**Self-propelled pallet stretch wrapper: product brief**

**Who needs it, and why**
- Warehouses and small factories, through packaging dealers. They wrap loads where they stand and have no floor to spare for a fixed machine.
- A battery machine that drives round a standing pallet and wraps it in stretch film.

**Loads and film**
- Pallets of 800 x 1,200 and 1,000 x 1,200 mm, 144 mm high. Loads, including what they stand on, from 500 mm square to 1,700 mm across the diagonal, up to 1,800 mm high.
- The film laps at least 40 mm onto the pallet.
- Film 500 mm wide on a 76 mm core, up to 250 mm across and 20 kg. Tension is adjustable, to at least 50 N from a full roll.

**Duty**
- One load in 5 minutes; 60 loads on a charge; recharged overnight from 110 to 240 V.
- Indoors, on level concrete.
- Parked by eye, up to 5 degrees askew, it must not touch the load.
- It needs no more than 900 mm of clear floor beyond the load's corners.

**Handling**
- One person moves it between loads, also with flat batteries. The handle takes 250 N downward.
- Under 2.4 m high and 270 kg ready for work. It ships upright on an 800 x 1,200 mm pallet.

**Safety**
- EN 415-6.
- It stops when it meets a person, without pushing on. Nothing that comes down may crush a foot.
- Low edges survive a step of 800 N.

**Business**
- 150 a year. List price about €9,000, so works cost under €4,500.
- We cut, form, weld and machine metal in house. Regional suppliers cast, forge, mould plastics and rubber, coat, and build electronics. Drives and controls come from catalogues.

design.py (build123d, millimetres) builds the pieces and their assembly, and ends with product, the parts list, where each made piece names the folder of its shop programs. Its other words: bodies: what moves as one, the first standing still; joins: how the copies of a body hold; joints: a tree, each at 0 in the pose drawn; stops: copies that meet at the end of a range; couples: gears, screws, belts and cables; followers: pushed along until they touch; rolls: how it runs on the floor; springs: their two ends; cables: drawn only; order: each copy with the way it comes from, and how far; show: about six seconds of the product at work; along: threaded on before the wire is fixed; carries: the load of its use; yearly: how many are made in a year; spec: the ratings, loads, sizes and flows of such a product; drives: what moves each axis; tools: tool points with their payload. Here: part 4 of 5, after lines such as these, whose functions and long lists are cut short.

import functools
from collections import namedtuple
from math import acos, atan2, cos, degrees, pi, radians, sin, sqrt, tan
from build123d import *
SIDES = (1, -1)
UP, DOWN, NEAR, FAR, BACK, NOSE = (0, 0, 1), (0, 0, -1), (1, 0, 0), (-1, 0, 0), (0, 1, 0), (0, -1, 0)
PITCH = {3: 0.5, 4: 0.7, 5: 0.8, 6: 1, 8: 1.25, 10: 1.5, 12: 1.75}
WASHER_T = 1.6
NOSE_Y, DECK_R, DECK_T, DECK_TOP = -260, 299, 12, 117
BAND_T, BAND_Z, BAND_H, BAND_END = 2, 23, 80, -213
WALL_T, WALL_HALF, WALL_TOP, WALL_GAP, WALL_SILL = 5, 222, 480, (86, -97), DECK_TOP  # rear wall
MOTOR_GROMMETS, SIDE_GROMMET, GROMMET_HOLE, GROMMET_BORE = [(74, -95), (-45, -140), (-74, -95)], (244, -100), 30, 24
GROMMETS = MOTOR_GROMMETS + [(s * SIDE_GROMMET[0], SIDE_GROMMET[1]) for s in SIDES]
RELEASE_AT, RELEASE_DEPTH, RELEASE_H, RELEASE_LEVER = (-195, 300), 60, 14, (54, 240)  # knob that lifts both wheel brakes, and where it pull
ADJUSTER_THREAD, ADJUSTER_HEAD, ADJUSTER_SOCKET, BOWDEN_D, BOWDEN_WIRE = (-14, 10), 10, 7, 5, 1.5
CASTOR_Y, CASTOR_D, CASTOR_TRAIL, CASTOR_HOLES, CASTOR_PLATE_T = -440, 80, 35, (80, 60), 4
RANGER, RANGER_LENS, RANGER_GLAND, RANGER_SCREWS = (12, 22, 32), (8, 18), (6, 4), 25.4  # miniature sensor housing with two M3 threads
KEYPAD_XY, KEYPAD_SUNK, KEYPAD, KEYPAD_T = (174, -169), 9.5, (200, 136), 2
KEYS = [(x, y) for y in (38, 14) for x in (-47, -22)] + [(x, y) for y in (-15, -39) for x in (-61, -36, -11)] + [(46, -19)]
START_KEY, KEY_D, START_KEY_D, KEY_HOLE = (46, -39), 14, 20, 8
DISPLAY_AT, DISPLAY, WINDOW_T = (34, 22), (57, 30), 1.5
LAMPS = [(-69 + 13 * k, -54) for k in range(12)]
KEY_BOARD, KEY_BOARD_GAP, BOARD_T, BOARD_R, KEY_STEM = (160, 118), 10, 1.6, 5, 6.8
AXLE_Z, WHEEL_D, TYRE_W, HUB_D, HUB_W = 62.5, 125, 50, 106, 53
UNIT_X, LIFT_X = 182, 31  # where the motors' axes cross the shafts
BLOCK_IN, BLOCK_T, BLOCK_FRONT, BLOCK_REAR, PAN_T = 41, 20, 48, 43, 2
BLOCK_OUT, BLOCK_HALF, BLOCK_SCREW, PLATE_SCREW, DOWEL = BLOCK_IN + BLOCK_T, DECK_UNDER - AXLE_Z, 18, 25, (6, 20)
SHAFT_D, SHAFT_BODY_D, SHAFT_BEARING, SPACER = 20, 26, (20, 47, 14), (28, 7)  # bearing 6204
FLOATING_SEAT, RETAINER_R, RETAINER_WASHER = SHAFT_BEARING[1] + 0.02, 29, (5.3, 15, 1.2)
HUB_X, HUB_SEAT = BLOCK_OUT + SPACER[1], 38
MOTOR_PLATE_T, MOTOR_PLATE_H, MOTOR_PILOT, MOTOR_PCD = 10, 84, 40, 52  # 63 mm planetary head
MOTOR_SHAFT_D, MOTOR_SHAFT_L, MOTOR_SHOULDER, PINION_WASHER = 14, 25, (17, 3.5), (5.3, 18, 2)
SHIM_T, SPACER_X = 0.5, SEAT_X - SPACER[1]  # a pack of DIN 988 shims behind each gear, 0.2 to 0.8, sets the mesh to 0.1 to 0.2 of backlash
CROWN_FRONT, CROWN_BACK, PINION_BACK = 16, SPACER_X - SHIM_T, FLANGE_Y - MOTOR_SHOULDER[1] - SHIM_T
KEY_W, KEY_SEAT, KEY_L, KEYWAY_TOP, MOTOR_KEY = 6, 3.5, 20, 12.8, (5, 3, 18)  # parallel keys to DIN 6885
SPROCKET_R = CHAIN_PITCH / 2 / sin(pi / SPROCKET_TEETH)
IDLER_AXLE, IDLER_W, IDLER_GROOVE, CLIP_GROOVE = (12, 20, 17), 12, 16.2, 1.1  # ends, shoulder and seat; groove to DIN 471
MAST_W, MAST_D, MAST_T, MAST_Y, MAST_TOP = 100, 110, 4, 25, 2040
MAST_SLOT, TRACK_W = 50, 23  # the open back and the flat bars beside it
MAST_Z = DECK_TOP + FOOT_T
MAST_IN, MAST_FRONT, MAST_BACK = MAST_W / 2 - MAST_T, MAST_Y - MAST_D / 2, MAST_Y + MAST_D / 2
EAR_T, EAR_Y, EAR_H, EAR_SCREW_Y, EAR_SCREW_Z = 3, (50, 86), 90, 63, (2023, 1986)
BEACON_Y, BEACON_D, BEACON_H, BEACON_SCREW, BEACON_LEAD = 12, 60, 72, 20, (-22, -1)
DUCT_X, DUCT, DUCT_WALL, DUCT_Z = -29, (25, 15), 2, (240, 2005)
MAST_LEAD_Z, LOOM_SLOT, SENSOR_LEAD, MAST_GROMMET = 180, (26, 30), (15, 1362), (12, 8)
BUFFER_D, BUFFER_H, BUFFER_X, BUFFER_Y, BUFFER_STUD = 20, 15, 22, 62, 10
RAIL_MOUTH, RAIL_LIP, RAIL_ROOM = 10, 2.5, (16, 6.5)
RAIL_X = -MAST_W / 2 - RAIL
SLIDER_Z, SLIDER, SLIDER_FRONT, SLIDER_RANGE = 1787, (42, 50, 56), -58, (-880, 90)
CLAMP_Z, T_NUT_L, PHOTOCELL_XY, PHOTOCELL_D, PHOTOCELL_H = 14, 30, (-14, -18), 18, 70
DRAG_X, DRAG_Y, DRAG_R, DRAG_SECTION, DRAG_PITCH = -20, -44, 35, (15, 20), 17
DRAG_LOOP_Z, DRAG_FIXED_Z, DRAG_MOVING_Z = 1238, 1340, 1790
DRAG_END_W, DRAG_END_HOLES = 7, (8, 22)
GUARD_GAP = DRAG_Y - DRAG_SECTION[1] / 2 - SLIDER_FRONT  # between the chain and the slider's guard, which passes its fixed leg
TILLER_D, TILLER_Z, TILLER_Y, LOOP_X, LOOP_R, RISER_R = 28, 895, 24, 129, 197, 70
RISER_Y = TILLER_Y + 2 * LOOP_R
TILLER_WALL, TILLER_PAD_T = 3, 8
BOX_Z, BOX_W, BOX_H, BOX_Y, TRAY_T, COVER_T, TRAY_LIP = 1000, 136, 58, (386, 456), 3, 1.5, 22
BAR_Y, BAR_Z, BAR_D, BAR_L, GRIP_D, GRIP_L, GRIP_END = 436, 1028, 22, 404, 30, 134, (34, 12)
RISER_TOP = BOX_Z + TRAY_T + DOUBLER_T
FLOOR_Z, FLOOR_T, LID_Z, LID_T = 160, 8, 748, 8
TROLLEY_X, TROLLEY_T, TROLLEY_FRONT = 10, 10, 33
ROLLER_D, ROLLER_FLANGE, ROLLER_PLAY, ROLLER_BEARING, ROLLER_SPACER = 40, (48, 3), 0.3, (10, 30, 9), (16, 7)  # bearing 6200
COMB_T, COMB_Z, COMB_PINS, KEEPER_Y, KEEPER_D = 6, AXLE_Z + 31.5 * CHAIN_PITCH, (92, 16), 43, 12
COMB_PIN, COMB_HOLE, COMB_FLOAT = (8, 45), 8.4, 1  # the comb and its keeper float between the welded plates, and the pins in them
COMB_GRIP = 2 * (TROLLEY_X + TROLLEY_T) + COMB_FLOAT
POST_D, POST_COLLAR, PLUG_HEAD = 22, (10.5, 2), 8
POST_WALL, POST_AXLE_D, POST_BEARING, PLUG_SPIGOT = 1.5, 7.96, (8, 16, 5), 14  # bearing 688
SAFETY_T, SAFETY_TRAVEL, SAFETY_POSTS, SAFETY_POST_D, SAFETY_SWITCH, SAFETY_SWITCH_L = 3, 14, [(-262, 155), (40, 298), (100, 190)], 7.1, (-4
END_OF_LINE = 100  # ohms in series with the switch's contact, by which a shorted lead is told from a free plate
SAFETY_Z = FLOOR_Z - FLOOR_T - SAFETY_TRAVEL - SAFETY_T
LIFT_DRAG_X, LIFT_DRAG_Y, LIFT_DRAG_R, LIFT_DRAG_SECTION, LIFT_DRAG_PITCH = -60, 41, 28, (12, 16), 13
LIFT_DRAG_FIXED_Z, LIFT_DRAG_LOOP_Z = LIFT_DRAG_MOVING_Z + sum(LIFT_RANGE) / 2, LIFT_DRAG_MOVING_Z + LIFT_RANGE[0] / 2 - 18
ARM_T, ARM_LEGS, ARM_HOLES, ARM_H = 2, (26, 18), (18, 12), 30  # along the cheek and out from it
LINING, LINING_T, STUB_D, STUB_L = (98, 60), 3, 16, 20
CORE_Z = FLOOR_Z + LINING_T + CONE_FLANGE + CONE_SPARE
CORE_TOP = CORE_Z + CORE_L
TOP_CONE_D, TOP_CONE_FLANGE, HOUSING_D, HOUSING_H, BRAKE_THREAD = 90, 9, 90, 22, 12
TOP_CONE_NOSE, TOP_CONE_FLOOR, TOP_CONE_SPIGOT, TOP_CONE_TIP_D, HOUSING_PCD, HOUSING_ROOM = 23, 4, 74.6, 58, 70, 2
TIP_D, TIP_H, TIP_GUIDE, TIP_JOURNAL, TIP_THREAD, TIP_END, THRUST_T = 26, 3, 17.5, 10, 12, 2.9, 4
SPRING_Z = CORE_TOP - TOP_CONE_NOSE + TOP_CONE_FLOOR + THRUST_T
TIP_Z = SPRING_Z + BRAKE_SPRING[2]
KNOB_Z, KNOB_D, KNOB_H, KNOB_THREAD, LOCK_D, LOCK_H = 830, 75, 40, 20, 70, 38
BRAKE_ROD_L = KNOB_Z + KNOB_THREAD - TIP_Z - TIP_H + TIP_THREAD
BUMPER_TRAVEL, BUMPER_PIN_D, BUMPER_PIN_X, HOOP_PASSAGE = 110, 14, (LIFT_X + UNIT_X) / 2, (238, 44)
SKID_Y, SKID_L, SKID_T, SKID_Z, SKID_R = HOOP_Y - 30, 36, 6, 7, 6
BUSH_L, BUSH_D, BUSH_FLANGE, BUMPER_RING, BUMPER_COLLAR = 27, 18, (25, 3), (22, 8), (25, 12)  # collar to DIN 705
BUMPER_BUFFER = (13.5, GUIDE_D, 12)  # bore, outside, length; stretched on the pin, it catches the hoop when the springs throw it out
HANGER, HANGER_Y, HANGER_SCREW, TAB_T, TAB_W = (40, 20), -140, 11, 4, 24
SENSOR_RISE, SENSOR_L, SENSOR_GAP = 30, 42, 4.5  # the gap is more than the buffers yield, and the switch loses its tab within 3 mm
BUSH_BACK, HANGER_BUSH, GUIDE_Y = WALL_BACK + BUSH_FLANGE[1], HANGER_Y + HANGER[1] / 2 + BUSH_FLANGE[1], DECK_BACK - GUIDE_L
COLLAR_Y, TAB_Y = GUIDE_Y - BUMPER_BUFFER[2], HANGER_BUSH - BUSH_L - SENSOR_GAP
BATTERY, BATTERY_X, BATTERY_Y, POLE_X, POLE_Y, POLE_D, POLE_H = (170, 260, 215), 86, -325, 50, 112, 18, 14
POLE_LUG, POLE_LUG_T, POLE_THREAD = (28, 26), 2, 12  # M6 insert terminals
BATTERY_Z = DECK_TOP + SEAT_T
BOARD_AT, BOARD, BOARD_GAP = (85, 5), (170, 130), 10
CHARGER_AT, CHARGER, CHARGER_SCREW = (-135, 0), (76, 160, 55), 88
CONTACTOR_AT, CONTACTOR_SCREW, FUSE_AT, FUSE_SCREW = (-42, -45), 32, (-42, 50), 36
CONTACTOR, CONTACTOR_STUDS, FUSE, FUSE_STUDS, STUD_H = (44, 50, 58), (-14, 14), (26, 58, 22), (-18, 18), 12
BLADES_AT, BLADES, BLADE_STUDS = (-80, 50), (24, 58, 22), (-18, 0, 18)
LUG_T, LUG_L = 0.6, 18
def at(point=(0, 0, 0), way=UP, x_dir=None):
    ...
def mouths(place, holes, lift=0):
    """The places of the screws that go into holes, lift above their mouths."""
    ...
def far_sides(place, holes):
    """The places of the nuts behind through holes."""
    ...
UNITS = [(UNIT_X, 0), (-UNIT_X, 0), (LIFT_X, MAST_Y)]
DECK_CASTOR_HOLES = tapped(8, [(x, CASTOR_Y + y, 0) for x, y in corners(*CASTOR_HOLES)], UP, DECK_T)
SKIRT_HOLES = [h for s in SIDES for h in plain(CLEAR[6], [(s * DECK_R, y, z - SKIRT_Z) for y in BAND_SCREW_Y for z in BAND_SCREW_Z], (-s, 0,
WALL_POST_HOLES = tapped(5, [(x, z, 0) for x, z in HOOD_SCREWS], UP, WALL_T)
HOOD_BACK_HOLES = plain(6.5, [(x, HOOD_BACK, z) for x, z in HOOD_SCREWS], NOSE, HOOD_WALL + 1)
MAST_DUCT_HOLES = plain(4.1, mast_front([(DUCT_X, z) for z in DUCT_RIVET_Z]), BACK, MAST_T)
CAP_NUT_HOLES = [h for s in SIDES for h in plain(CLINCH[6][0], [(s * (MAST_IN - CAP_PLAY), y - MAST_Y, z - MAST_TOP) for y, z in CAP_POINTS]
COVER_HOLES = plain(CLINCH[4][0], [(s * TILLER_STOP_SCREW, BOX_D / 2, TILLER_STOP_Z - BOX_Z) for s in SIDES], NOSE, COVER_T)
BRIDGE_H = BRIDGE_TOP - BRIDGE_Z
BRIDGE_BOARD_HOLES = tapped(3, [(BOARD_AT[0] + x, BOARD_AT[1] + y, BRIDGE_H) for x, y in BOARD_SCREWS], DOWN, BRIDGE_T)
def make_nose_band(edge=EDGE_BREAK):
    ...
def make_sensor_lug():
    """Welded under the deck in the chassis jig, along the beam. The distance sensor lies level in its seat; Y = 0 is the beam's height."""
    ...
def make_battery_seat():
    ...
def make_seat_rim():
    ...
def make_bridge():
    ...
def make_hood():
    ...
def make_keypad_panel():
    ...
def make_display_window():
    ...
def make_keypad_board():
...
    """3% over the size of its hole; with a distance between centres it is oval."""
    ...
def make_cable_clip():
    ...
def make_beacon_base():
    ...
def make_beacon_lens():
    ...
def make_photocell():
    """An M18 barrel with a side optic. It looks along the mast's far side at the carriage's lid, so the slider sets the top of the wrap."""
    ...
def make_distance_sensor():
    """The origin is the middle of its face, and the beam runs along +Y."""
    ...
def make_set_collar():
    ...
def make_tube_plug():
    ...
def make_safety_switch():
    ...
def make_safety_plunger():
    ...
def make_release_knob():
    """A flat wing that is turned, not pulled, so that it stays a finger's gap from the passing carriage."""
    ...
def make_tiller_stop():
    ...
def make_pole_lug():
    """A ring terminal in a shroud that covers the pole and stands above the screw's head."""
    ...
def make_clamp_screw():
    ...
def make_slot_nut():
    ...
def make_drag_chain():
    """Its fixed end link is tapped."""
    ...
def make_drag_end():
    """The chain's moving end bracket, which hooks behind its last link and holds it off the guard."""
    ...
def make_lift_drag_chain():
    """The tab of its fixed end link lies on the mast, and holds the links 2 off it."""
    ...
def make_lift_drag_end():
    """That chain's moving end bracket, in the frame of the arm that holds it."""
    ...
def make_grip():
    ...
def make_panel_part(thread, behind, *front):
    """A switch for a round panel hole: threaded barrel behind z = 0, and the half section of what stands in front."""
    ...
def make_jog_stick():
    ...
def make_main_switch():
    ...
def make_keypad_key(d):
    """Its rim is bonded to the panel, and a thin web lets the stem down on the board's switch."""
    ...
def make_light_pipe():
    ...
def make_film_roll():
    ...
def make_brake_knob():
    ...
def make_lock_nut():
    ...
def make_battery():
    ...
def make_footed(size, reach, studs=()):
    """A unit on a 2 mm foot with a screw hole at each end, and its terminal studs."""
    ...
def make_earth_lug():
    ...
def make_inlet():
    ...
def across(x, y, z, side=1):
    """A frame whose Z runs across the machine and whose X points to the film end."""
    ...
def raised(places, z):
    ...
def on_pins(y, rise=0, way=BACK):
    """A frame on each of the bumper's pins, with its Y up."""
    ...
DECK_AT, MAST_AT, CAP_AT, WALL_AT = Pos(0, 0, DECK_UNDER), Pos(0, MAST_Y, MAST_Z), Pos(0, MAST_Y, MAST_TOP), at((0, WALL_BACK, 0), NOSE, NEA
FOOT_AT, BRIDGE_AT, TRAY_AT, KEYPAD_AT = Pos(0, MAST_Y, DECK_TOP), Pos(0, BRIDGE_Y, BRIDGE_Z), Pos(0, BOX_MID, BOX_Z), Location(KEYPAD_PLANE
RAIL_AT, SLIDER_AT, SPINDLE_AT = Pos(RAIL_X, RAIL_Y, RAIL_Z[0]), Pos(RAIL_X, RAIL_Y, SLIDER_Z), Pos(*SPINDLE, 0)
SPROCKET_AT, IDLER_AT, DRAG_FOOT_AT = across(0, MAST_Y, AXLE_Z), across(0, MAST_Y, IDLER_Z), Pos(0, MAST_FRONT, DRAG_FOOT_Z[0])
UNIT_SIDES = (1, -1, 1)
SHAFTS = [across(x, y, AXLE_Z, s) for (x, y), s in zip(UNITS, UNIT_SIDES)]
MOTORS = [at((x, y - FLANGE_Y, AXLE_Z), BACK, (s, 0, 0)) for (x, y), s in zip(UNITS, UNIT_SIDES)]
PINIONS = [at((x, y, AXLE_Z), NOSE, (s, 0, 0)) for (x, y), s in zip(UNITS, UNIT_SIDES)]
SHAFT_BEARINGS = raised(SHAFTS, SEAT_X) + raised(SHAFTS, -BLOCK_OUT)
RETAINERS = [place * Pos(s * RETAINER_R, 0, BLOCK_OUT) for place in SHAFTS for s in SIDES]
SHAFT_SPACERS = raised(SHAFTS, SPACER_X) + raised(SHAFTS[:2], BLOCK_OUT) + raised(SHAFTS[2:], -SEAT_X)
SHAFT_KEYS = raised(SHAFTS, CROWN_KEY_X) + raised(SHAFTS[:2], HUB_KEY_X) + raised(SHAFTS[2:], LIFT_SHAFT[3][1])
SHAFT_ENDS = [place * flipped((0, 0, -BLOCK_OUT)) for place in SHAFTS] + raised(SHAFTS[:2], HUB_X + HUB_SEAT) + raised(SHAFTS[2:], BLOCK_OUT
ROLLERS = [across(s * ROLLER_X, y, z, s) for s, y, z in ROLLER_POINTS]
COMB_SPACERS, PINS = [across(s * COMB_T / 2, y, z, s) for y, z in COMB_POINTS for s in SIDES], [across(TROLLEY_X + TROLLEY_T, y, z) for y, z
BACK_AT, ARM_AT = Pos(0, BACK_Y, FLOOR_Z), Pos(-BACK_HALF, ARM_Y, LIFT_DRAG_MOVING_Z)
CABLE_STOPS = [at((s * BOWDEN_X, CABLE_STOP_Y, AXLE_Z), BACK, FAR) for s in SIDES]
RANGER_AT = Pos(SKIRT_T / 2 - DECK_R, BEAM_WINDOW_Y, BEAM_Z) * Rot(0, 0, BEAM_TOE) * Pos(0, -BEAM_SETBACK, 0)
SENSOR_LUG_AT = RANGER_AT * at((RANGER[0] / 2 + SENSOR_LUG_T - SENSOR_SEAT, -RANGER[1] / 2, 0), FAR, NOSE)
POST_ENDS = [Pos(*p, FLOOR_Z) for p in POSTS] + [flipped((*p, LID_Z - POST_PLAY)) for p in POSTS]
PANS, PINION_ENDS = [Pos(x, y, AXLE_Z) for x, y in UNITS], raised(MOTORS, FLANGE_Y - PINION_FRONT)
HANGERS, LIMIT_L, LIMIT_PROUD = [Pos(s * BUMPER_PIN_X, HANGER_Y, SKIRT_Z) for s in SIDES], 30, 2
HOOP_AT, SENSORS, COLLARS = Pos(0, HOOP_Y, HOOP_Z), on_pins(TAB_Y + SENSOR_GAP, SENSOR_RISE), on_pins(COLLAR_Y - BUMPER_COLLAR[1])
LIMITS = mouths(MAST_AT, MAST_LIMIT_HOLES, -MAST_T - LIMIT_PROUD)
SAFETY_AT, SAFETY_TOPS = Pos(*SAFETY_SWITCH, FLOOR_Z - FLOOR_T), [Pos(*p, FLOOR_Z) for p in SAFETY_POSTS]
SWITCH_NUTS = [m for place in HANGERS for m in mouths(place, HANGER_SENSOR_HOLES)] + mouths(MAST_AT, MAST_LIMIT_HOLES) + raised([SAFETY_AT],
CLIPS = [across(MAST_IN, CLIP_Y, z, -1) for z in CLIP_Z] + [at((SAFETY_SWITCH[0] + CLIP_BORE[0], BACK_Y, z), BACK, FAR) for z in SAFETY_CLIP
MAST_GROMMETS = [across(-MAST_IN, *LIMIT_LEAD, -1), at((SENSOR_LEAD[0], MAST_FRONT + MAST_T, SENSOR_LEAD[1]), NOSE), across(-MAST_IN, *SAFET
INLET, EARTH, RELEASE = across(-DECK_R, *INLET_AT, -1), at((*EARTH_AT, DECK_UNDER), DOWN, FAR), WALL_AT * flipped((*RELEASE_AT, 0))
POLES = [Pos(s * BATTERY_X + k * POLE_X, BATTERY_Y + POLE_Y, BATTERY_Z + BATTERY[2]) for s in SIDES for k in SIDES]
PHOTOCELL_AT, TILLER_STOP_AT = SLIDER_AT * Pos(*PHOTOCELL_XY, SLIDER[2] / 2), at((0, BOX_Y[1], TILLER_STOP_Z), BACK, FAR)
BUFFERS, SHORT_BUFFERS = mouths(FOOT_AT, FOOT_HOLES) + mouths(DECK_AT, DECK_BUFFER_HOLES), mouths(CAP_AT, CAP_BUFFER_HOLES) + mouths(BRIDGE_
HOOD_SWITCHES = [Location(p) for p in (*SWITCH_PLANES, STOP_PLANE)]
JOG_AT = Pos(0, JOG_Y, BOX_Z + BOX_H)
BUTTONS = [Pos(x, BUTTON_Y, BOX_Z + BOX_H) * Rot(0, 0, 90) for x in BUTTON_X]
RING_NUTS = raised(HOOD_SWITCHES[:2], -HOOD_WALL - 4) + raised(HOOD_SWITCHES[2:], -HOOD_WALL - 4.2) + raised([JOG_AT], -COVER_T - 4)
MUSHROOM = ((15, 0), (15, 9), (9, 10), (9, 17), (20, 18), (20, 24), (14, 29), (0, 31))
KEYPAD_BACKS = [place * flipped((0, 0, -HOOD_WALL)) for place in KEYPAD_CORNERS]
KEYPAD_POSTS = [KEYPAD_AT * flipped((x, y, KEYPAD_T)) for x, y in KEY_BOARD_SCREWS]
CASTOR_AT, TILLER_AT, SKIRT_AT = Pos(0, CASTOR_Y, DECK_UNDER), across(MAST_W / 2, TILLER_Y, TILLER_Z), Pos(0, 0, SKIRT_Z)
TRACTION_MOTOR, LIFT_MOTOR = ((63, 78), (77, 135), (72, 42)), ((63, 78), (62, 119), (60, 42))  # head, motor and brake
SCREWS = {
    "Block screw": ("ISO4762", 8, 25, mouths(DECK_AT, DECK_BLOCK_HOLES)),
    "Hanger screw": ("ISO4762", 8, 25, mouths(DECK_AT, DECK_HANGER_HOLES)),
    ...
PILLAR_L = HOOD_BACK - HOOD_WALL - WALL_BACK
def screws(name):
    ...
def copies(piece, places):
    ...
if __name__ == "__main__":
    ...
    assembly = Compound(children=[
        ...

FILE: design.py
        *copies(make_nut(6, 10, 3), CABLE_STOPS),  # Adjuster nut
        SENSOR_LUG_AT * make_sensor_lug(),  # Sensor lug-1
        RANGER_AT * make_distance_sensor(),  # Distance sensor-1
        Pos(0, 0, BAND_Z) * make_nose_band(),  # Nose band-1
        *copies(make_lock_insert_nut(6), far_sides(SKIRT_AT, SKIRT_HOLES)),  # Band nut
        *copies(make_grommet(GROMMET_HOLE, GROMMET_BORE, DECK_T), [DECK_AT * Pos(x, y, 0) for x, y in GROMMETS]),  # Grommet
        CASTOR_AT * make_castor_plate(),  # Castor plate-1
        *copies(make_washer(8.4, 16, WASHER_T), mouths(DECK_AT, DECK_CASTOR_HOLES, CASTOR_PLATE_T)),  # Castor washer
        CASTOR_AT * make_castor_fork(),  # Castor fork-1
        across(0, CASTOR_Y - CASTOR_TRAIL, CASTOR_D / 2) * make_castor_wheel(),  # Castor wheel-1
        *copies(make_bearing_block(), raised(SHAFTS[::2], BLOCK_IN)),  # Bearing block
        across(-UNIT_X - BLOCK_IN, 0, AXLE_Z) * make_mirrored_bearing_block(),  # Mirrored bearing block-1
        *copies(make_floating_block(), [across(x - (BLOCK_OUT if s > 0 else -BLOCK_IN), y, AXLE_Z) for (x, y), s in zip(UNITS, UNIT_SIDES)]),  # Floating block
        *copies(make_washer(*RETAINER_WASHER), RETAINERS),  # Retainer washer
        *copies(make_bearing_ring(SHAFT_BEARING, True), SHAFT_BEARINGS),  # Shaft bearing outer ring
        *copies(make_bearing_ring(SHAFT_BEARING, False), SHAFT_BEARINGS),  # Shaft bearing inner ring
        *copies(make_wheel_shaft(), SHAFTS[:2]),  # Wheel shaft
        SHAFTS[2] * make_lift_shaft(),  # Lift shaft-1
        *copies(make_shaft_spacer(), SHAFT_SPACERS),  # Shaft spacer
        *copies(make_key(SHAFT_D, KEY_W, KEY_SEAT, KEY_L), SHAFT_KEYS),  # Shaft key
        *copies(make_key(MOTOR_SHAFT_D, *MOTOR_KEY), raised(MOTORS, MOTOR_KEY_Z)),  # Motor key
        *copies(make_washer(SHAFT_D + 0.1, 28, SHIM_T), raised(SHAFTS, CROWN_BACK)),  # Wheel shim
        *copies(make_washer(MOTOR_SHAFT_D + 0.1, 20, SHIM_T), raised(MOTORS, MOTOR_SHOULDER[1])),  # Pinion shim
        *copies(make_washer(8.4, 24, 2), SHAFT_ENDS + [SPINDLE_AT * Pos(0, 0, FLOOR_Z + STUB_L)]),  # End washer
        *copies(make_bevel_wheel(), SHAFTS),  # Bevel wheel
        *copies(make_bevel_pinion(), PINIONS),  # Bevel pinion
        *copies(make_washer(*PINION_WASHER), PINION_ENDS),  # Pinion washer
        *copies(make_dowel(), [m * Pos(x, y, MOTOR_PLATE_T - DOWEL[1] / 2) for m in MOTORS for x, y in PLATE_DOWELS]),  # Dowel
        *copies(make_gear_pan(), PANS),  # Gear pan
        *copies(make_motor_plate(), MOTORS),  # Motor plate
        *copies(make_gearmotor(*TRACTION_MOTOR, lever=True), MOTORS[:2]),  # Traction motor
        *copies(make_motor_shaft(), MOTORS[:2]),  # Traction motor shaft
        MOTORS[2] * make_gearmotor(*LIFT_MOTOR),  # Lift motor-1
        MOTORS[2] * make_motor_shaft(),  # Lift motor shaft-1
        *copies(make_wheel_hub(), raised(SHAFTS[:2], HUB_X)),  # Wheel hub
        *copies(make_tyre(), raised(SHAFTS[:2], HUB_X + 1.5)),  # Tyre
        SPROCKET_AT * make_drive_sprocket(),  # Drive sprocket-1
        SPROCKET_AT * make_lift_chain(),  # Lift chain-1
        HOOP_AT * make_bumper_hoop(),  # Bumper hoop-1
        *copies(make_tube_plug(), [HOOP_AT * at(*hoop_end(s)) for s in SIDES]),  # Hoop plug
        *copies(make_bumper_pin(), on_pins(TAB_Y)),  # Bumper pin
        *copies(make_bumper_ring(), on_pins(BUSH_BACK + BUMPER_TRAVEL)),  # Bumper ring
        *copies(make_bumper_skid(), [across(s * BUMPER_PIN_X - SKID_T / 2, SKID_Y, SKID_Z) for s in SIDES]),  # Bumper skid
        *copies(make_set_collar(), COLLARS),  # Bumper collar
        *copies(make_rod(6, -6, 0), [place * at((0, -BUMPER_PIN_D / 2 - 6, BUMPER_COLLAR[1] / 2), NOSE) for place in COLLARS]),  # Set screw
        *copies(make_washer(*BUMPER_BUFFER), on_pins(COLLAR_Y)),  # Bumper buffer
        *copies(make_bumper_tab(), on_pins(TAB_Y - TAB_T)),  # Bumper tab
        *copies(make_bumper_spring(), on_pins(HANGER_BUSH)),  # Bumper spring
        *copies(make_bumper_bush(), on_pins(BUSH_BACK, way=NOSE) + on_pins(HANGER_BUSH, way=NOSE)),  # Bumper bush
        *copies(make_bumper_guide(), on_pins(GUIDE_Y)),  # Bumper guide
        *copies(make_bumper_hanger(), HANGERS),  # Bumper hanger
        *copies(make_rod(12, 0, SENSOR_L), SENSORS),  # Bumper switch
        *copies(make_rod(12, 0, LIMIT_L), LIMITS),  # Limit switch
        *copies(make_nut(12, 17, 4), SWITCH_NUTS),  # Switch nut
        FOOT_AT * make_mast_foot(),  # Mast foot-1
        MAST_AT * make_mast(),  # Mast-1
        *copies(make_mast_track(), [Pos(s * (MAST_SLOT + TRACK_W) / 2, MAST_BACK - MAST_T / 2, MAST_Z) for s in SIDES]),  # Mast track
        CAP_AT * make_mast_cap(),  # Mast cap-1
        *copies(make_clinch_nut(6), far_sides(CAP_AT, CAP_NUT_HOLES)),  # Cap nut
        *copies(make_mast_ear(), [across(x, EAR_SCREW_Y, MAST_TOP) for x in (MAST_W / 2, -MAST_W / 2 - EAR_T)]),  # Mast ear
        Pos(DUCT_X, MAST_FRONT + MAST_T + DUCT[1] / 2, DUCT_Z[0]) * make_cable_duct(),  # Cable duct-1
        *copies(make_rivet(), mouths(MAST_AT, MAST_DUCT_HOLES)),  # Duct rivet
        *copies(make_cable_clip(), CLIPS),  # Cable clip
        *copies(make_grommet(*MAST_GROMMET, MAST_T), MAST_GROMMETS),  # Mast grommet
        at((0, MAST_FRONT + MAST_T, MAST_LEAD_Z), NOSE, NEAR) * make_grommet(LOOM_SLOT[1], GROMMET_BORE, MAST_T, LOOM_SLOT[0]),  # Loom grommet-1
        *copies(make_buffer(BUFFER_STUD), BUFFERS),  # Buffer
        *copies(make_buffer(MAST_T), SHORT_BUFFERS),  # Short buffer
        IDLER_AT * make_idler_axle(),  # Idler axle-1
        IDLER_AT * Rot(0, 0, 180) * make_idler_sprocket(),  # Idler sprocket-1
        IDLER_AT * Pos(0, 0, -IDLER_W / 2) * make_washer(IDLER_AXLE[2], 24.4, IDLER_W),  # Idler inner ring-1
        IDLER_AT * Pos(0, 0, IDLER_W / 2) * make_clip(IDLER_GROOVE, 21.5, 1, 3),  # Idler circlip-1
        Pos(0, BEACON_Y, MAST_TOP) * make_beacon_base(),  # Beacon base-1
        Pos(0, BEACON_Y, MAST_TOP) * make_beacon_lens(),  # Beacon lens-1
        RAIL_AT * make_sensor_rail(),  # Sensor rail-1
        SLIDER_AT * make_slider(),  # Slider-1
        SLIDER_AT * at((RAIL_LIP, 0, CLAMP_Z), FAR, UP) * make_slot_nut(),  # Slot nut-1
        SLIDER_AT * at((-SLIDER[0], 0, CLAMP_Z), FAR) * make_clamp_screw(),  # Clamp screw-1
        PHOTOCELL_AT * make_photocell(),  # Photocell-1
        PHOTOCELL_AT * Rot(0, 0, 30) * make_nut(PHOTOCELL_D, 24, 4),  # Photocell nut-1
        Pos(RAIL_X, SLIDER_FRONT, SLIDER_Z) * make_drag_bracket(),  # Drag bracket-1
        at((DRAG_X, DRAG_Y, DRAG_LOOP_Z), NOSE, NEAR) * make_drag_chain(),  # Drag chain-1
        at((DRAG_END_X, DRAG_Y, DRAG_MOVING_Z), NOSE, NEAR) * make_drag_end(),  # Drag end-1
        DRAG_FOOT_AT * make_drag_foot(),  # Drag foot-1
        at((LIFT_DRAG_X, LIFT_DRAG_Y, LIFT_DRAG_LOOP_Z), FAR, NOSE) * make_lift_drag_chain(),  # Lift drag chain-1
        ARM_AT * make_lift_drag_end(),  # Lift drag end-1
        ARM_AT * make_lift_drag_arm(),  # Lift drag arm-1
        TILLER_AT * make_tiller_pad(),  # Tiller pad-1
        TILLER_AT * Pos(0, 0, TILLER_PAD_T) * make_tiller_plate(),  # Tiller plate-1
        Pos(TILLER_X, TILLER_Y, TILLER_Z) * make_tiller(),  # Tiller-1
        TRAY_AT * make_handle_tray(),  # Handle tray-1
        TRAY_AT * Pos(0, 0, TRAY_T) * make_tray_doubler(),  # Tray doubler-1
        Pos(0, RISER_Y, RISER_TOP - 6) * make_grommet(TILLER_D - 2 * TILLER_WALL, 14, 6),  # Tiller grommet-1
        TRAY_AT * make_handle_cover(),  # Handle cover-1
        *copies(make_clinch_nut(4), far_sides(TRAY_AT, COVER_HOLES)),  # Cover nut
        across(-BAR_L / 2, BAR_Y, BAR_Z) * make_handlebar(),  # Handlebar-1
        *copies(make_grip(), [across(s * (BAR_L / 2 + 4 - GRIP_L), BAR_Y, BAR_Z, s) for s in SIDES]),  # Grip
        JOG_AT * make_panel_part(22, 40, (19, 0), (19, 16), (15, 25), (0, 25)),  # Jog switch-1
        JOG_AT * make_jog_stick(),  # Jog stick-1

        *copies(make_panel_part(16, 28, (9.5, 0), (9, 2), (7, 2), (7, 3.5), (0, 4)), BUTTONS),  # Travel button
        *copies(make_nut(16, 19, 3), raised(BUTTONS, -COVER_T - 3) + raised([RELEASE], -WALL_T - 3)),  # Button nut
        TILLER_STOP_AT * make_tiller_stop(),  # Tiller stop-1
        BACK_AT * make_carriage_back(),  # Carriage back-1
        *copies(make_trolley_plate(), [across(x, 0, 0) for x in (TROLLEY_X, -TROLLEY_X - TROLLEY_T)]),  # Trolley plate
        Pos(0, 0, FLOOR_Z - FLOOR_T) * make_carriage_floor(),  # Carriage floor-1
        Pos(0, 0, LID_Z) * make_carriage_lid(),  # Carriage lid-1
        Pos(0, 0, SAFETY_Z) * make_safety_plate(),  # Safety plate-1
        *copies(make_washer(5, SAFETY_POST_D, FLOOR_Z - SAFETY_Z), raised(SAFETY_TOPS, SAFETY_Z - FLOOR_Z)),  # Safety standoff
        *copies(make_washer(5.3, 15, 1.2), SAFETY_TOPS),  # Safety washer
        SAFETY_AT * make_safety_switch(),  # Safety switch-1
        SAFETY_AT * make_safety_plunger(),  # Safety plunger-1
        *copies(make_guide_roller(), ROLLERS),  # Guide roller
        *copies(make_bearing_ring(ROLLER_BEARING, True), ROLLERS),  # Roller bearing outer ring
        *copies(make_bearing_ring(ROLLER_BEARING, False), ROLLERS),  # Roller bearing inner ring
        *copies(make_roller_spacer(), raised(ROLLERS, -ROLLER_SPACER[1])),  # Roller spacer
        *copies(make_roller_sleeve(), raised(ROLLERS[4:], ROLLER_BEARING[2])),  # Roller sleeve
        across(-COMB_T / 2, MAST_Y + SPROCKET_R, COMB_Z) * make_chain_comb(),  # Chain comb-1
        *copies(make_comb_spacer(), COMB_SPACERS),  # Comb spacer
        across(COMB_FLOAT / 2 - TROLLEY_X, KEEPER_Y, COMB_Z) * make_keeper_sleeve(),  # Keeper sleeve-1
        *copies(make_comb_pin(), PINS),  # Comb pin
        *copies(make_clip(COMB_PIN[0] - 1, 14, 0.9, 5.8), raised(PINS, -COMB_GRIP - 0.95)),  # Comb clip
        *copies(make_roller_axle(), POST_ENDS[:2]),  # Roller axle
        *copies(make_film_roller(), raised(POST_ENDS[:2], POST_COLLAR[1] + PLUG_HEAD)),  # Film roller
        *copies(make_roller_collar(), POST_ENDS),  # Roller collar
        *copies(make_roller_plug(), raised(POST_ENDS, POST_COLLAR[1])),  # Roller plug
        *copies(make_bearing_ring(POST_BEARING, True), raised(POST_ENDS, POST_COLLAR[1])),  # Plug bearing outer ring
        *copies(make_bearing_ring(POST_BEARING, False), raised(POST_ENDS, POST_COLLAR[1])),  # Plug bearing inner ring
        SPINDLE_AT * Pos(0, 0, FLOOR_Z) * make_brake_lining(),  # Brake lining-1
        SPINDLE_AT * Pos(0, 0, FLOOR_Z) * make_cone_stub(),  # Cone stub-1
        SPINDLE_AT * Pos(0, 0, FLOOR_Z + LINING_T) * make_lower_cone(),  # Lower cone-1
        SPINDLE_AT * Pos(0, 0, CORE_Z) * make_film_roll(),  # Film roll-1
        SPINDLE_AT * Pos(0, 0, CORE_TOP) * make_upper_cone(),  # Upper cone-1
        SPINDLE_AT * Pos(0, 0, SPRING_Z - THRUST_T) * make_washer(10.1, 24, THRUST_T),  # Thrust bearing-1
        SPINDLE_AT * Pos(0, 0, SPRING_Z) * make_brake_spring(),  # Brake spring-1
        SPINDLE_AT * Pos(0, 0, TIP_Z) * make_brake_tip(),  # Brake tip-1
        SPINDLE_AT * Pos(0, 0, TIP_Z - TIP_GROOVE - 1.05) * make_clip(8, 16, 1, 6.5),  # Tip clip-1
        SPINDLE_AT * Pos(0, 0, KNOB_Z + KNOB_THREAD) * make_rod(BRAKE_THREAD, -BRAKE_ROD_L, 0),  # Brake rod-1
        SPINDLE_AT * Pos(0, 0, LID_Z + LID_T) * make_brake_housing(),  # Brake housing-1
        SPINDLE_AT * Pos(0, 0, LID_Z + LID_T + HOUSING_H) * make_lock_nut(),  # Lock nut-1
        SPINDLE_AT * Pos(0, 0, KNOB_Z) * make_brake_knob(),  # Brake knob-1
        Pos(0, 0, DECK_TOP) * make_battery_seat(),  # Battery seat-1
        Pos(0, 0, BATTERY_Z) * make_seat_rim(),  # Seat rim-1
        *copies(make_battery(), [Pos(s * BATTERY_X, BATTERY_Y, BATTERY_Z) for s in SIDES]),  # Battery
        *copies(make_pole_lug(), POLES),  # Pole lug
        BRIDGE_AT * make_bridge(),  # Bridge-1
        *copies(make_pillar(3, 5.5, BOARD_GAP, 5), mouths(BRIDGE_AT, BRIDGE_BOARD_HOLES)),  # Board pillar
        BRIDGE_AT * Pos(*BOARD_AT, BRIDGE_H + BOARD_GAP) * make_control_board(),  # Control board-1
        BRIDGE_AT * Pos(*CHARGER_AT, BRIDGE_H) * make_footed(CHARGER, CHARGER_SCREW),  # Charger-1
        BRIDGE_AT * Pos(*CONTACTOR_AT, BRIDGE_H) * make_footed(CONTACTOR, CONTACTOR_SCREW, CONTACTOR_STUDS),  # Contactor-1
        BRIDGE_AT * Pos(*FUSE_AT, BRIDGE_H) * make_footed(FUSE, FUSE_SCREW, FUSE_STUDS),  # Main fuse-1
        BRIDGE_AT * Pos(*BLADES_AT, BRIDGE_H) * make_footed(BLADES, FUSE_SCREW, BLADE_STUDS),  # Fuse block-1
        INLET * make_inlet(),  # Mains inlet-1
        EARTH * make_washer(5.3, 10, LUG_T),  # Earth lock washer-1
        EARTH * Pos(0, 0, LUG_T) * make_earth_lug(),  # Earth lug-1
        RELEASE * make_panel_part(16, RELEASE_DEPTH, (11, 0), (11, 4), (0, 4)),  # Brake release-1
        RELEASE * make_release_knob(),  # Release knob-1
        *copies(make_pillar(5, 8, PILLAR_L, WALL_T), mouths(WALL_AT, WALL_POST_HOLES)),  # Hood pillar
        Pos(0, 0, 0) * make_hood(),  # Hood-1
        *copies(make_washer(5.3, 15, 1.2), mouths(Pos(), HOOD_BACK_HOLES)),  # Hood washer
        HOOD_SWITCHES[0] * make_panel_part(22, 42, (14.5, 0), (14.5, 8), (13, 10), (0, 10)),  # Start button-1
        HOOD_SWITCHES[0] * make_rod(17, 10, 13),  # Start cap-1
        HOOD_SWITCHES[1] * make_main_switch(),  # Main switch-1
        HOOD_SWITCHES[2] * make_panel_part(22, 42, *MUSHROOM),  # Emergency stop-1
        *copies(make_nut(22, 27, 4), RING_NUTS),  # Ring nut
        KEYPAD_AT * make_keypad_panel(),  # Keypad panel-1
        KEYPAD_AT * Pos(*DISPLAY_AT, -WINDOW_T) * make_display_window(),  # Display window-1
        *copies(make_keypad_key(KEY_D), [KEYPAD_AT * Pos(x, y, KEYPAD_T) for x, y in KEYS]),  # Keypad key
        KEYPAD_AT * Pos(*START_KEY, KEYPAD_T) * make_keypad_key(START_KEY_D),  # Large key-1
        *copies(make_light_pipe(), [KEYPAD_AT * Pos(x, y, KEYPAD_T) for x, y in LAMPS]),  # Light pipe
        *copies(make_washer(3, 4.2, KEYPAD_T + KEY_BOARD_GAP), KEYPAD_POSTS),  # Keypad standoff
        KEYPAD_AT * Pos(0, 0, -KEY_BOARD_GAP - BOARD_T) * make_keypad_board(),  # Keypad board-1
        *copies(make_washer(4.3, 9, 0.8), KEYPAD_BACKS),  # Keypad washer
        *copies(make_lock_insert_nut(4), raised(KEYPAD_BACKS, 0.8)),  # Keypad nut
        *screws("Block screw"),  # Block screw
        *screws("Hanger screw"),  # Hanger screw
        *screws("Pan screw"),  # Pan screw
        *screws("Pinion screw"),  # Pinion screw
        *screws("Motor screw"),  # Motor screw
        *screws("Plate screw"),  # Plate screw
        *screws("Shaft screw"),  # Shaft screw
        *screws("Retainer screw"),  # Retainer screw
        *screws("Castor screw"),  # Castor screw
        *screws("Band screw"),  # Band screw
        *screws("Bumper screw"),  # Bumper screw
        *screws("Foot screw"),  # Foot screw
        *screws("Seat screw"),  # Seat screw
        *screws("Bridge screw"),  # Bridge screw
        *screws("Pole screw"),  # Pole screw
        *screws("Gear screw"),  # Gear screw
        *screws("Board screw"),  # Board screw
        *screws("Inlet screw"),  # Inlet screw
        *screws("Sensor screw"),  # Sensor screw
        *screws("Earth screw"),  # Earth screw
        *screws("Clip screw"),  # Clip screw
        *screws("Cap screw"),  # Cap screw
        *screws("Ear screw"),  # Ear screw
        *screws("Tension screw"),  # Tension screw
        *screws("Beacon screw"),  # Beacon screw
        *screws("Rail screw"),  # Rail screw
        *screws("Bracket screw"),  # Bracket screw
        *screws("Drag end screw"),  # Drag end screw
        *screws("Drag link screw"),  # Drag link screw
        *screws("Drag foot screw"),  # Drag foot screw
        *screws("Lift drag screw"),  # Lift drag screw
        *screws("Arm screw"),  # Arm screw
        *screws("Arm end screw"),  # Arm end screw
        *screws("Tiller stop screw"),  # Tiller stop screw
        *screws("Tiller screw"),  # Tiller screw
        *screws("Cover screw"),  # Cover screw
        *screws("Inner roller screw"),  # Inner roller screw
        *screws("Outer roller screw"),  # Outer roller screw
        *screws("Lower axle screw"),  # Lower axle screw
        *screws("Upper axle screw"),  # Upper axle screw
        *screws("Stub screw"),  # Stub screw
        *screws("Housing screw"),  # Housing screw
        *screws("Safety screw"),  # Safety screw
        *screws("Keypad screw"),  # Keypad screw
        *screws("Key board screw"),  # Key board screw
        *screws("Hood screw"),  # Hood screw
    ])


# ---------------------------------------------------------------- the product

def made(material, finish, *names):
    return {name: {"folder": name.lower().replace(" ", "_"), "material": material, "finish": finish} for name in names}


def bought(what, finish, material, grams=None, threads=()):
    return {"bought": what, "finish": finish, "material": material, **({"grams": grams} if grams else {}), **({"threads": list(threads)} if threads else {})}


def thread(male, d, start, end, pitch=None, xy=(0, 0)):
    return {"male": male, "d": d, "pitch": pitch or PITCH[d], "from": [*xy, start], "to": [*xy, end]}


def some(name, *numbers):
    return [f"{name}-{k}" for k in numbers]


def every(name, count=None):
    return some(name, *range(1, (count or len(SCREWS[name][3])) + 1))


def put(names, way=UP, travel=40):
    return {"put": [names] if isinstance(names, str) else names, "from": [round(v, 4) + 0 for v in way], "travel": travel}


def screw_in(name, numbers=None, travel=0):
    """One step for each way from which screws of a kind are driven."""
    _, _, length, places = SCREWS[name]
    ways = {}
    for k in numbers or range(1, len(places) + 1):
        ways.setdefault(tuple(round(v, 4) + 0 for v in Plane(places[k - 1]).z_dir), []).append(f"{name}-{k}")
    return [put(names, way, travel or length + 2) for way, names in ways.items()]


def group(name, *steps):
    return {"group": name, "steps": list(steps)}


def hinge(name, on, point, axis):
    return {"name": name, "type": "hinge", "on": on, "moves": name, "at": list(point), "axis": list(axis)}


def bearing(kind, k):
    return [f"{kind} bearing outer ring-{k}", f"{kind} bearing inner ring-{k}"]


BLACK, STEEL, ALUMINIUM, ACETAL = "#15181a paint", "mild steel S235", "aluminium 6061-T6", "acetal (POM)"
TURNING_STEEL = "free-cutting steel 11SMnPb30"
TRACTION = "DC gear motor 24 V 200 W 3000 rpm, rotor 2.3 kg cm2, 63 mm planetary head 16.8:1 for 800 N radial, with spring-applied brake set to 0.5 N m, release lever and encoder"
LIFTING = "DC gear motor 24 V 120 W 3000 rpm, 63 mm planetary head 56:1 for 11 N m, 22 for short, and 800 N radial, with 0.4 N m spring-applied brake and encoder"
CASTOR, IDLER, BEACON = "swivel plate castor 80 mm, 150 kg", "idler sprocket 08B-1, 15 teeth, with sealed ball bearing 17 mm", "flashing LED beacon 24 V 3 W"
START, DRAG = "push button 22 mm, green, 1 NO, 24 V 3 A", "cable drag chain 15 x 20, R35, 45 links, with end brackets"
LIFT_DRAG = "cable drag chain 12 x 16, R28, 64 links, with end brackets"
JOG = "joystick switch 22 mm, two ways, spring return, 24 V 3 A"
PLUNGER = f"plunger switch M12, 1 NC with positive opening after 1 mm of 14, 2 N, 24 V, with an end-of-line resistor of {END_OF_LINE} ohm"
PULL = "quarter-turn release knob with cam, two sheath sockets, twin Bowden cables and 1 NC contact, 24 V 3 A"
MOTOR_THREADS, OUTPUT_THREAD = [thread(False, 5, 0, -12, xy=p) for p in MOTOR_POINTS], [thread(False, 5, MOTOR_SHAFT_END, MOTOR_SHAFT_END - 12.5)]
BARREL = [thread(True, 22, 0, -14, 1.5)]

PIECES = {
    **made(STEEL, BLACK, "Deck", "Skirt", "Rear skirt", "Rear wall", "Battery seat", "Seat rim", "Mast", "Mast track", "Mast foot", "Mast cap", "Mast ear", "Drag bracket", "Drag foot", "Tiller", "Tiller plate",
           "Tiller pad", "Handle tray", "Tray doubler", "Handle cover", "Handlebar", "Bumper tab", "Bumper skid", "Bumper ring", "Bumper guide", "Carriage back", "Trolley plate", "Cable stop", "Lift drag arm"),
    **made("structural steel S355", BLACK, "Carriage floor", "Carriage lid", "Bumper hoop", "Bumper pin"),
    **made("aluminium 5052-H32", BLACK, "Safety plate"),
    **made(STEEL, "zinc steel", "Bearing block", "Mirrored bearing block", "Floating block", "Motor plate", "Gear pan", "Bumper hanger", "Bridge", "Roller axle"),
    **made("steel C45", "blackened steel", "Wheel shaft", "Lift shaft", "Chain comb"),
    **made(TURNING_STEEL, "zinc steel", "Shaft spacer", "Roller spacer", "Roller sleeve", "Comb spacer", "Keeper sleeve", "Roller collar", "Idler axle", "Brake tip"),
    **made("stainless steel 304", "stainless steel", "Nose band"),
    **made(ALUMINIUM, "aluminium", "Wheel hub", "Lower cone", "Brake housing"),
    **made(ALUMINIUM, "#1b2027 anodised", "Slider", "Roller plug"),
    **made("aluminium 6063-T6", "aluminium", "Cable duct", "Sensor rail", "Film roller"),
    **made("aluminium 5052-H32", "#f2c230 paint", "Keypad panel"),
    **made(ACETAL, "black plastic", "Guide roller", "Upper cone", "Bumper bush"),
    **made("phosphor bronze", "bronze", "Cone stub"),
    **made("spring steel", "spring steel", "Bumper spring", "Brake spring"),
    **made("cork", "cork", "Brake lining"),
    **made("acrylic", "#4a100c plastic", "Display window"),
    **made("FR4", "green plastic", "Control board", "Keypad board"),
    **made("HDPE", "#f7dc14 plastic", "Hood"),
    **made(STEEL, BLACK, "Sensor lug"),
    **{name: {"bought": f"{kind} M{d}x{length}", "finish": "zinc steel"} for name, (kind, d, length, _) in SCREWS.items()},
    "Inner roller screw": bought("low head socket screw DIN 7984 M10x25", "zinc steel", "steel", threads=[thread(True, 10, 0, -25)]),
    **{f"{name} bearing {race} ring": {"bought": f"BEARING {size}"} for name, size in (("Shaft", 6204), ("Roller", 6200), ("Plug", 688)) for race in ("outer", "inner")},
    "Set screw": {"bought": "ISO4026 M6x6"}, "Dowel": {"bought": f"ISO2338 {DOWEL[0]}x{DOWEL[1]}"}, "Adjuster nut": {"bought": "ISO4035 M6"},
    "Safety standoff": {"bought": f"STANDOFF M5x{FLOOR_Z - SAFETY_Z}"}, "Comb clip": {"bought": "DIN6799 7"}, "Band nut": {"bought": "ISO7040 M6"}, "Keypad nut": {"bought": "ISO10511 M4"},
    "Duct rivet": {"bought": "RIVET 4x6", "finish": "zinc steel"},  # blind rivets, set from outside
    "Cap nut": {"bought": "CLINCH M6"}, "Cover nut": {"bought": "CLINCH M4"}, "Keypad washer": {"bought": "ISO7089 M4"}, "Castor washer": {"bought": "ISO7089 M8"}, "Tip clip": {"bought": "DIN6799 8"},
    "Brake rod": {"bought": f"ROD M{BRAKE_THREAD}x{BRAKE_ROD_L}"}, "Keypad standoff": {"bought": "STANDOFF M3x12"},
    "End washer": bought("large washer ISO 7093 M8", "zinc steel", "steel"),
    "Pinion washer": bought("shaft end washer 5.3 x 18 x 2", "zinc steel", "steel"),
    "Safety washer": bought("large washer ISO 7093 M5", "zinc steel", "steel"),
    "Bumper collar": bought("set collar DIN 705 A 14", "zinc steel", "steel",
                            threads=[{"male": False, "d": 6, "pitch": 1, "from": [0, -BUMPER_COLLAR[0] / 2, BUMPER_COLLAR[1] / 2], "to": [0, -BUMPER_PIN_D / 2, BUMPER_COLLAR[1] / 2]}]),
    "Bumper buffer": bought("buffer ring 24 x 13.5 x 12, polyurethane rubber of 90 Shore A", "black rubber", "rubber", 5),
    "Hoop plug": bought("ribbed end plug for tube 20 x 2", "black plastic", "polyethylene", 2),
    "Hood washer": bought("large washer ISO 7093 M5", "zinc steel", "steel"),
    "Earth lock washer": bought("serrated lock washer DIN 6798 A M5", "zinc steel", "spring steel"),
    "Earth lug": bought("crimp ring lug M5, 1.5 mm2", "nickel", "copper"),
    "Thrust bearing": bought("needle thrust bearing AXK 1024 with two AS washers", "steel", "steel"),
    "Idler circlip": {**bought("circlip DIN 471 17x1", "blackened steel", "spring steel"), "flexible": True},
    "Shaft key": bought("parallel key DIN 6885 A 6x6x20", "steel", "steel"), "Motor key": bought("parallel key DIN 6885 A 5x5x18", "steel", "steel"),
    "Wheel shim": bought("shim washers DIN 988 20 x 28, 0.5 in all", "steel", "steel"), "Pinion shim": bought("shim washers DIN 988 14 x 20, 0.5 in all", "steel", "steel"),
    "Retainer washer": bought("large washer ISO 7093 M5", "zinc steel", "steel"),
    "Comb pin": bought("clevis pin 8 x 45 with head and groove for DIN 6799 7", "zinc steel", "steel"),
    "Cable adjuster": bought("Bowden cable adjuster M6 for a 5 mm sheath", "zinc steel", "steel", threads=[thread(True, 6, *ADJUSTER_THREAD[::-1])]),
    "Traction motor": bought(TRACTION, "dark grey paint", "steel", 4900, MOTOR_THREADS), "Traction motor shaft": bought(TRACTION, "steel", "steel", threads=OUTPUT_THREAD),
    "Lift motor": bought(LIFTING, "dark grey paint", "steel", 3900, MOTOR_THREADS), "Lift motor shaft": bought(LIFTING, "steel", "steel", threads=OUTPUT_THREAD),
    "Bevel wheel": bought("bevel gear, module 2.5, 32 teeth, hardened C45, bore 20 with keyway", "steel", "steel"),
    "Bevel pinion": bought("bevel gear, module 2.5, 16 teeth, hardened C45, bore 14 with keyway", "steel", "steel"),
    "Drive sprocket": bought("sprocket 08B-1, 15 teeth, hardened, bore 20 with keyway", "steel", "steel"),
    "Idler sprocket": bought(IDLER, "steel", "steel"), "Idler inner ring": bought(IDLER, "steel", "steel"),
    "Lift chain": bought("roller chain 08B-1, 318 links with the connecting link", "blackened steel", "steel", 2800),
    "Tyre": bought("polyurethane tyre band 125/106 x 50, for bonding", "#141a19 rubber", "polyurethane", 260),
    "Castor plate": bought(CASTOR, "zinc steel", "steel"), "Castor fork": bought(CASTOR, "zinc steel", "steel"), "Castor wheel": bought(CASTOR, "black plastic", "polyamide", 200),
    "Buffer": bought("rubber buffer 20 x 15 with stud M6x10", "black rubber", "rubber", 10, [thread(True, 6, 0, -BUFFER_STUD)]),
    "Short buffer": bought("rubber buffer 20 x 15, its M6 stud cut flush with the sheet", "black rubber", "rubber", 9, [thread(True, 6, 0, -MAST_T)]),
    "Grommet": bought("cable bushing for a 30 mm hole", "black rubber", "rubber", 5),
    "Mast grommet": bought("cable bushing for a 12 mm hole", "black rubber", "rubber", 1), "Tiller grommet": bought("cable bushing for a 22 mm bore", "black rubber", "rubber", 3),
    "Loom grommet": bought("oval cable bushing for a 56 x 30 slot", "black rubber", "rubber", 5),
    "Cable clip": bought("screw-on cable saddle M4", "black plastic", "polyamide", 2, [thread(False, 4, 0, 8)]),
    "Bumper switch": bought("inductive proximity switch M12, 10-30 V, NPN open collector, normally open, quasi-flush, 6 mm", "nickel", "brass", 25, [thread(True, 12, 0, SENSOR_L, 1)]),
    "Limit switch": bought("inductive proximity switch M12, short, 10-30 V, NPN open collector, normally closed, flush, 4 mm", "nickel", "brass", 20, [thread(True, 12, 0, LIMIT_L, 1)]),
    "Switch nut": bought("sensor lock nut M12x1", "nickel", "brass", threads=[thread(False, 12, 0, 4, 1)]),
    "Safety switch": bought(PLUNGER, "nickel", "brass", 25, [thread(True, 12, 0, SAFETY_SWITCH_L, 1)]), "Safety plunger": bought(PLUNGER, "black plastic", "polyamide", 1),
    "Brake release": bought(PULL, "black plastic", "polyamide", 40, [thread(True, 16, 0, -14, 1)]), "Release knob": bought(PULL, "black plastic", "polyamide", 15),
    "Beacon base": bought(BEACON, "black plastic", "polycarbonate", 40, [thread(False, 4, 0, 8, xy=(0, s * BEACON_SCREW)) for s in SIDES]),
    "Beacon lens": bought(BEACON, "#e3160f plastic", "polycarbonate", 45),
    "Photocell": bought("photocell M18 with side optic and background suppression, 300 mm, 10-30 V, NPN open collector", "#d9cdbd plastic", "PBT", 40, [thread(True, PHOTOCELL_D, 6, -12, 1)]),
    "Distance sensor": bought("laser distance sensor, time of flight, class 1, range 100 to 1500 mm, 10 ms, 10-30 V 1 W, output 4-20 mA, dust-tight", "stainless steel", "stainless steel", 40,
                              [{"male": False, "d": 3, "pitch": PITCH[3], "from": [RANGER[0] / 2, -RANGER[1] / 2, z], "to": [-RANGER[0] / 2, -RANGER[1] / 2, z]}
                               for z in (RANGER_SCREWS / 2, -RANGER_SCREWS / 2)]),
    "Photocell nut": bought("sensor lock nut M18x1", "black plastic", "polyamide", threads=[thread(False, PHOTOCELL_D, 0, 4, 1)]),
    "Clamp screw": bought("clamping screw M6x50 with grip", "black plastic", "steel", 55, [thread(True, 6, -20, -SLIDER[0] - 8)]),
    "Slot nut": bought("slot nut M6, 30 x 15 x 6", "zinc steel", "steel", threads=[thread(False, 6, 0, -6)]),
    "Drag chain": bought(DRAG, "#101214 plastic", "polyamide", 130, [{"male": False, "d": 3, "pitch": PITCH[3], "from": [DRAG_R + DRAG_SECTION[0] / 2, z - DRAG_LOOP_Z, 0],
                                                                    "to": [DRAG_R + DRAG_SECTION[0] / 2 - 4.5, z - DRAG_LOOP_Z, 0]} for z in DRAG_LINK_Z]),
    "Drag end": bought(DRAG, "#101214 plastic", "polyamide", threads=[thread(False, 3, DRAG_SECTION[1] / 2 + GUARD_GAP, GUARD_GAP, xy=(0, -down)) for down in DRAG_END_HOLES]),
    "Lift drag chain": bought(LIFT_DRAG, "#101214 plastic", "polyamide", 90),
    "Lift drag end": bought(LIFT_DRAG, "#101214 plastic", "polyamide",
                            threads=[{"male": False, "d": 3, "pitch": PITCH[3], "from": [-ARM_HOLES[1], 0, -down], "to": [-ARM_HOLES[1], -6, -down]} for down in DRAG_END_HOLES]),
    "Grip": bought("handlebar grip 22 x 130", "black rubber", "rubber", 50),
    "Jog switch": bought(JOG, "black plastic", "polyamide", 50, BARREL), "Jog stick": bought(JOG, "chrome", "brass", 20),
    "Travel button": bought("push button 16 mm, 1 NO, 24 V 2 A", "black plastic", "polyamide", 10, [thread(True, 16, 0, -14, 1)]),
    "Button nut": bought("panel nut M16x1", "nickel", "brass", threads=[thread(False, 16, 0, 3, 1)]),
    "Ring nut": bought("panel nut M22x1.5", "black plastic", "polyamide", threads=[thread(False, 22, 0, 4, 1.5)]),
    "Start button": bought(START, "black plastic", "polyamide", 30, BARREL), "Start cap": bought(START, "#5f9a62 plastic", "polyamide", 2),
    "Main switch": bought("rotary selector switch 22 mm, off-on, 24 V 6 A", "black plastic", "polyamide", 35, BARREL),
    "Emergency stop": bought("emergency stop button 22 mm, 2 NC, twist release, 24 V 6 A", "#d01810 plastic", "polyamide", 55, BARREL),
    "Tiller stop": bought("emergency stop button for tiller heads, flat pad 130 x 34, latching, 1 NC, 24 V 3 A", "#d01810 plastic", "polyamide", 50),
    "Keypad key": bought("silicone key 14 mm", "#33452a rubber", "silicone", 1), "Large key": bought("silicone key 20 mm", "#33452a rubber", "silicone", 1),
    "Light pipe": bought("press-in light pipe 3 mm", "#6b4a14 plastic", "polycarbonate"),
    "Film roll": {**bought("stretch film, 500 mm, 23 micron, on a 76 mm core", "#c9cee2 plastic", "polyethylene", 4800), "prop": True},
    "Brake knob": bought("lobed knob 75 mm with M12 insert", "#1c2129 plastic", "polyamide", 95, [thread(False, BRAKE_THREAD, 0, KNOB_THREAD)]),
    "Lock nut": bought("winged star nut 70 mm, M12", "#1c2129 plastic", "polyamide", 45, [thread(False, BRAKE_THREAD, 0, LOCK_H - 4)]),
    "Battery": bought("sealed gel battery 12 V 75 Ah with M6 inserts", "dark grey plastic", "lead and ABS", 25000,
                      [thread(False, 6, BATTERY[2] + POLE_H, BATTERY[2] + POLE_H - POLE_THREAD, xy=(s * POLE_X, POLE_Y)) for s in SIDES]),
    "Pole lug": bought("shrouded ring terminal M6 for 10 mm2, touch-proof", "black plastic", "copper", 25),
    "Charger": bought("battery charger 110-240 V to 24 V 10 A, fused, with an interlock contact that opens on mains", "aluminium", "aluminium", 1100),
    "Contactor": bought("DC contactor 24 V 80 A, coil 0.3 A", "black plastic", "polyamide", 380),
    "Main fuse": bought("bolt-down fuse 30 A 58 V in its holder", "black plastic", "polyamide", 60),
    "Fuse block": bought("two-way blade fuse block 32 V with a common stud, 15 A and 5 A", "black plastic", "polyamide", 45),
    "Mains inlet": bought("appliance inlet IEC 60320 C14, 250 V 10 A, with insulating boot", "black plastic", "polyamide", 15),
    "Board pillar": bought("hexagon pillar M3x10, male-female", "nickel", "brass", threads=[thread(True, 3, 0, -5), thread(False, 3, BOARD_GAP, BOARD_GAP - 6.6)]),
    "Hood pillar": bought("hexagon pillar M5x24, male-female", "zinc steel", "steel", threads=[thread(True, 5, 0, -WALL_T), thread(False, 5, PILLAR_L, PILLAR_L - 11)]),
}
PIECES["Brake housing"]["threads"] = [thread(False, BRAKE_THREAD, HOUSING_H, HOUSING_ROOM)]

SHAFT_NAMES = ["Wheel shaft-1", "Wheel shaft-2", "Lift shaft-1"]
MOTOR_NAMES = [["Traction motor-1", "Traction motor shaft-1"], ["Traction motor-2", "Traction motor shaft-2"], ["Lift motor-1", "Lift motor shaft-1"]]
LOCATING_BLOCKS = ["Bearing block-1", "Mirrored bearing block-1", "Bearing block-2"]
SHAFT_BODIES, MOTOR_BODIES = ["near wheel", "far wheel", "lift shaft"], ["near motor", "far motor", "lift motor"]
ROLLER_BODIES, POST_BODIES = [f"guide roller {k}" for k in range(1, 9)], ["first film roller", "exit roller"]

BODIES = {"chassis": ["Deck-1"], "castor swivel": ["Castor fork-1"], "castor wheel": ["Castor wheel-1"], "idler": ["Idler sprocket-1"],
          "bumper": ["Bumper hoop-1"] + [c for name in ("Hoop plug", "Bumper pin", "Bumper skid", "Bumper ring", "Bumper buffer", "Bumper collar", "Set screw", "Bumper tab", "Bumper screw") for c in every(name, 2)],
          "safety plate": ["Safety plate-1"] + [c for name in ("Safety standoff", "Safety washer", "Safety screw") for c in every(name, 3)], "safety plunger": ["Safety plunger-1"],
          "photocell slider": ["Slider-1", "Slot nut-1", "Photocell-1", "Photocell nut-1", "Drag bracket-1", "Drag end-1"] + every("Bracket screw") + every("Drag end screw"),
          "slider clamp": ["Clamp screw-1"],
          "carriage": ["Carriage back-1", "Carriage floor-1", "Carriage lid-1", "Chain comb-1", "Keeper sleeve-1", "Brake lining-1", "Cone stub-1", "End washer-7", "Brake housing-1"]
          + every("Trolley plate", 2) + every("Roller bearing inner ring", 8) + every("Roller spacer", 8) + every("Roller sleeve", 4) + every("Roller axle", 2)
          + every("Comb spacer", 4) + every("Comb pin", 3) + every("Comb clip", 3) + ["Lift drag arm-1", "Lift drag end-1"] + some("Cable clip", 3, 4) + some("Clip screw", 3, 4)
          + every("Roller collar", 4) + every("Plug bearing inner ring", 4) + ["Safety switch-1", "Switch nut-5"]
          + [c for name in ("Inner roller screw", "Outer roller screw", "Arm screw", "Arm end screw", "Lower axle screw", "Upper axle screw", "Stub screw", "Housing screw") for c in every(name)],
          "film spindle": ["Lower cone-1", "Film roll-1"], "brake screw": ["Brake rod-1", "Brake knob-1", "Brake tip-1", "Tip clip-1"],
          "brake lock": ["Lock nut-1"], "upper cone": ["Upper cone-1", "Thrust bearing-1"]}
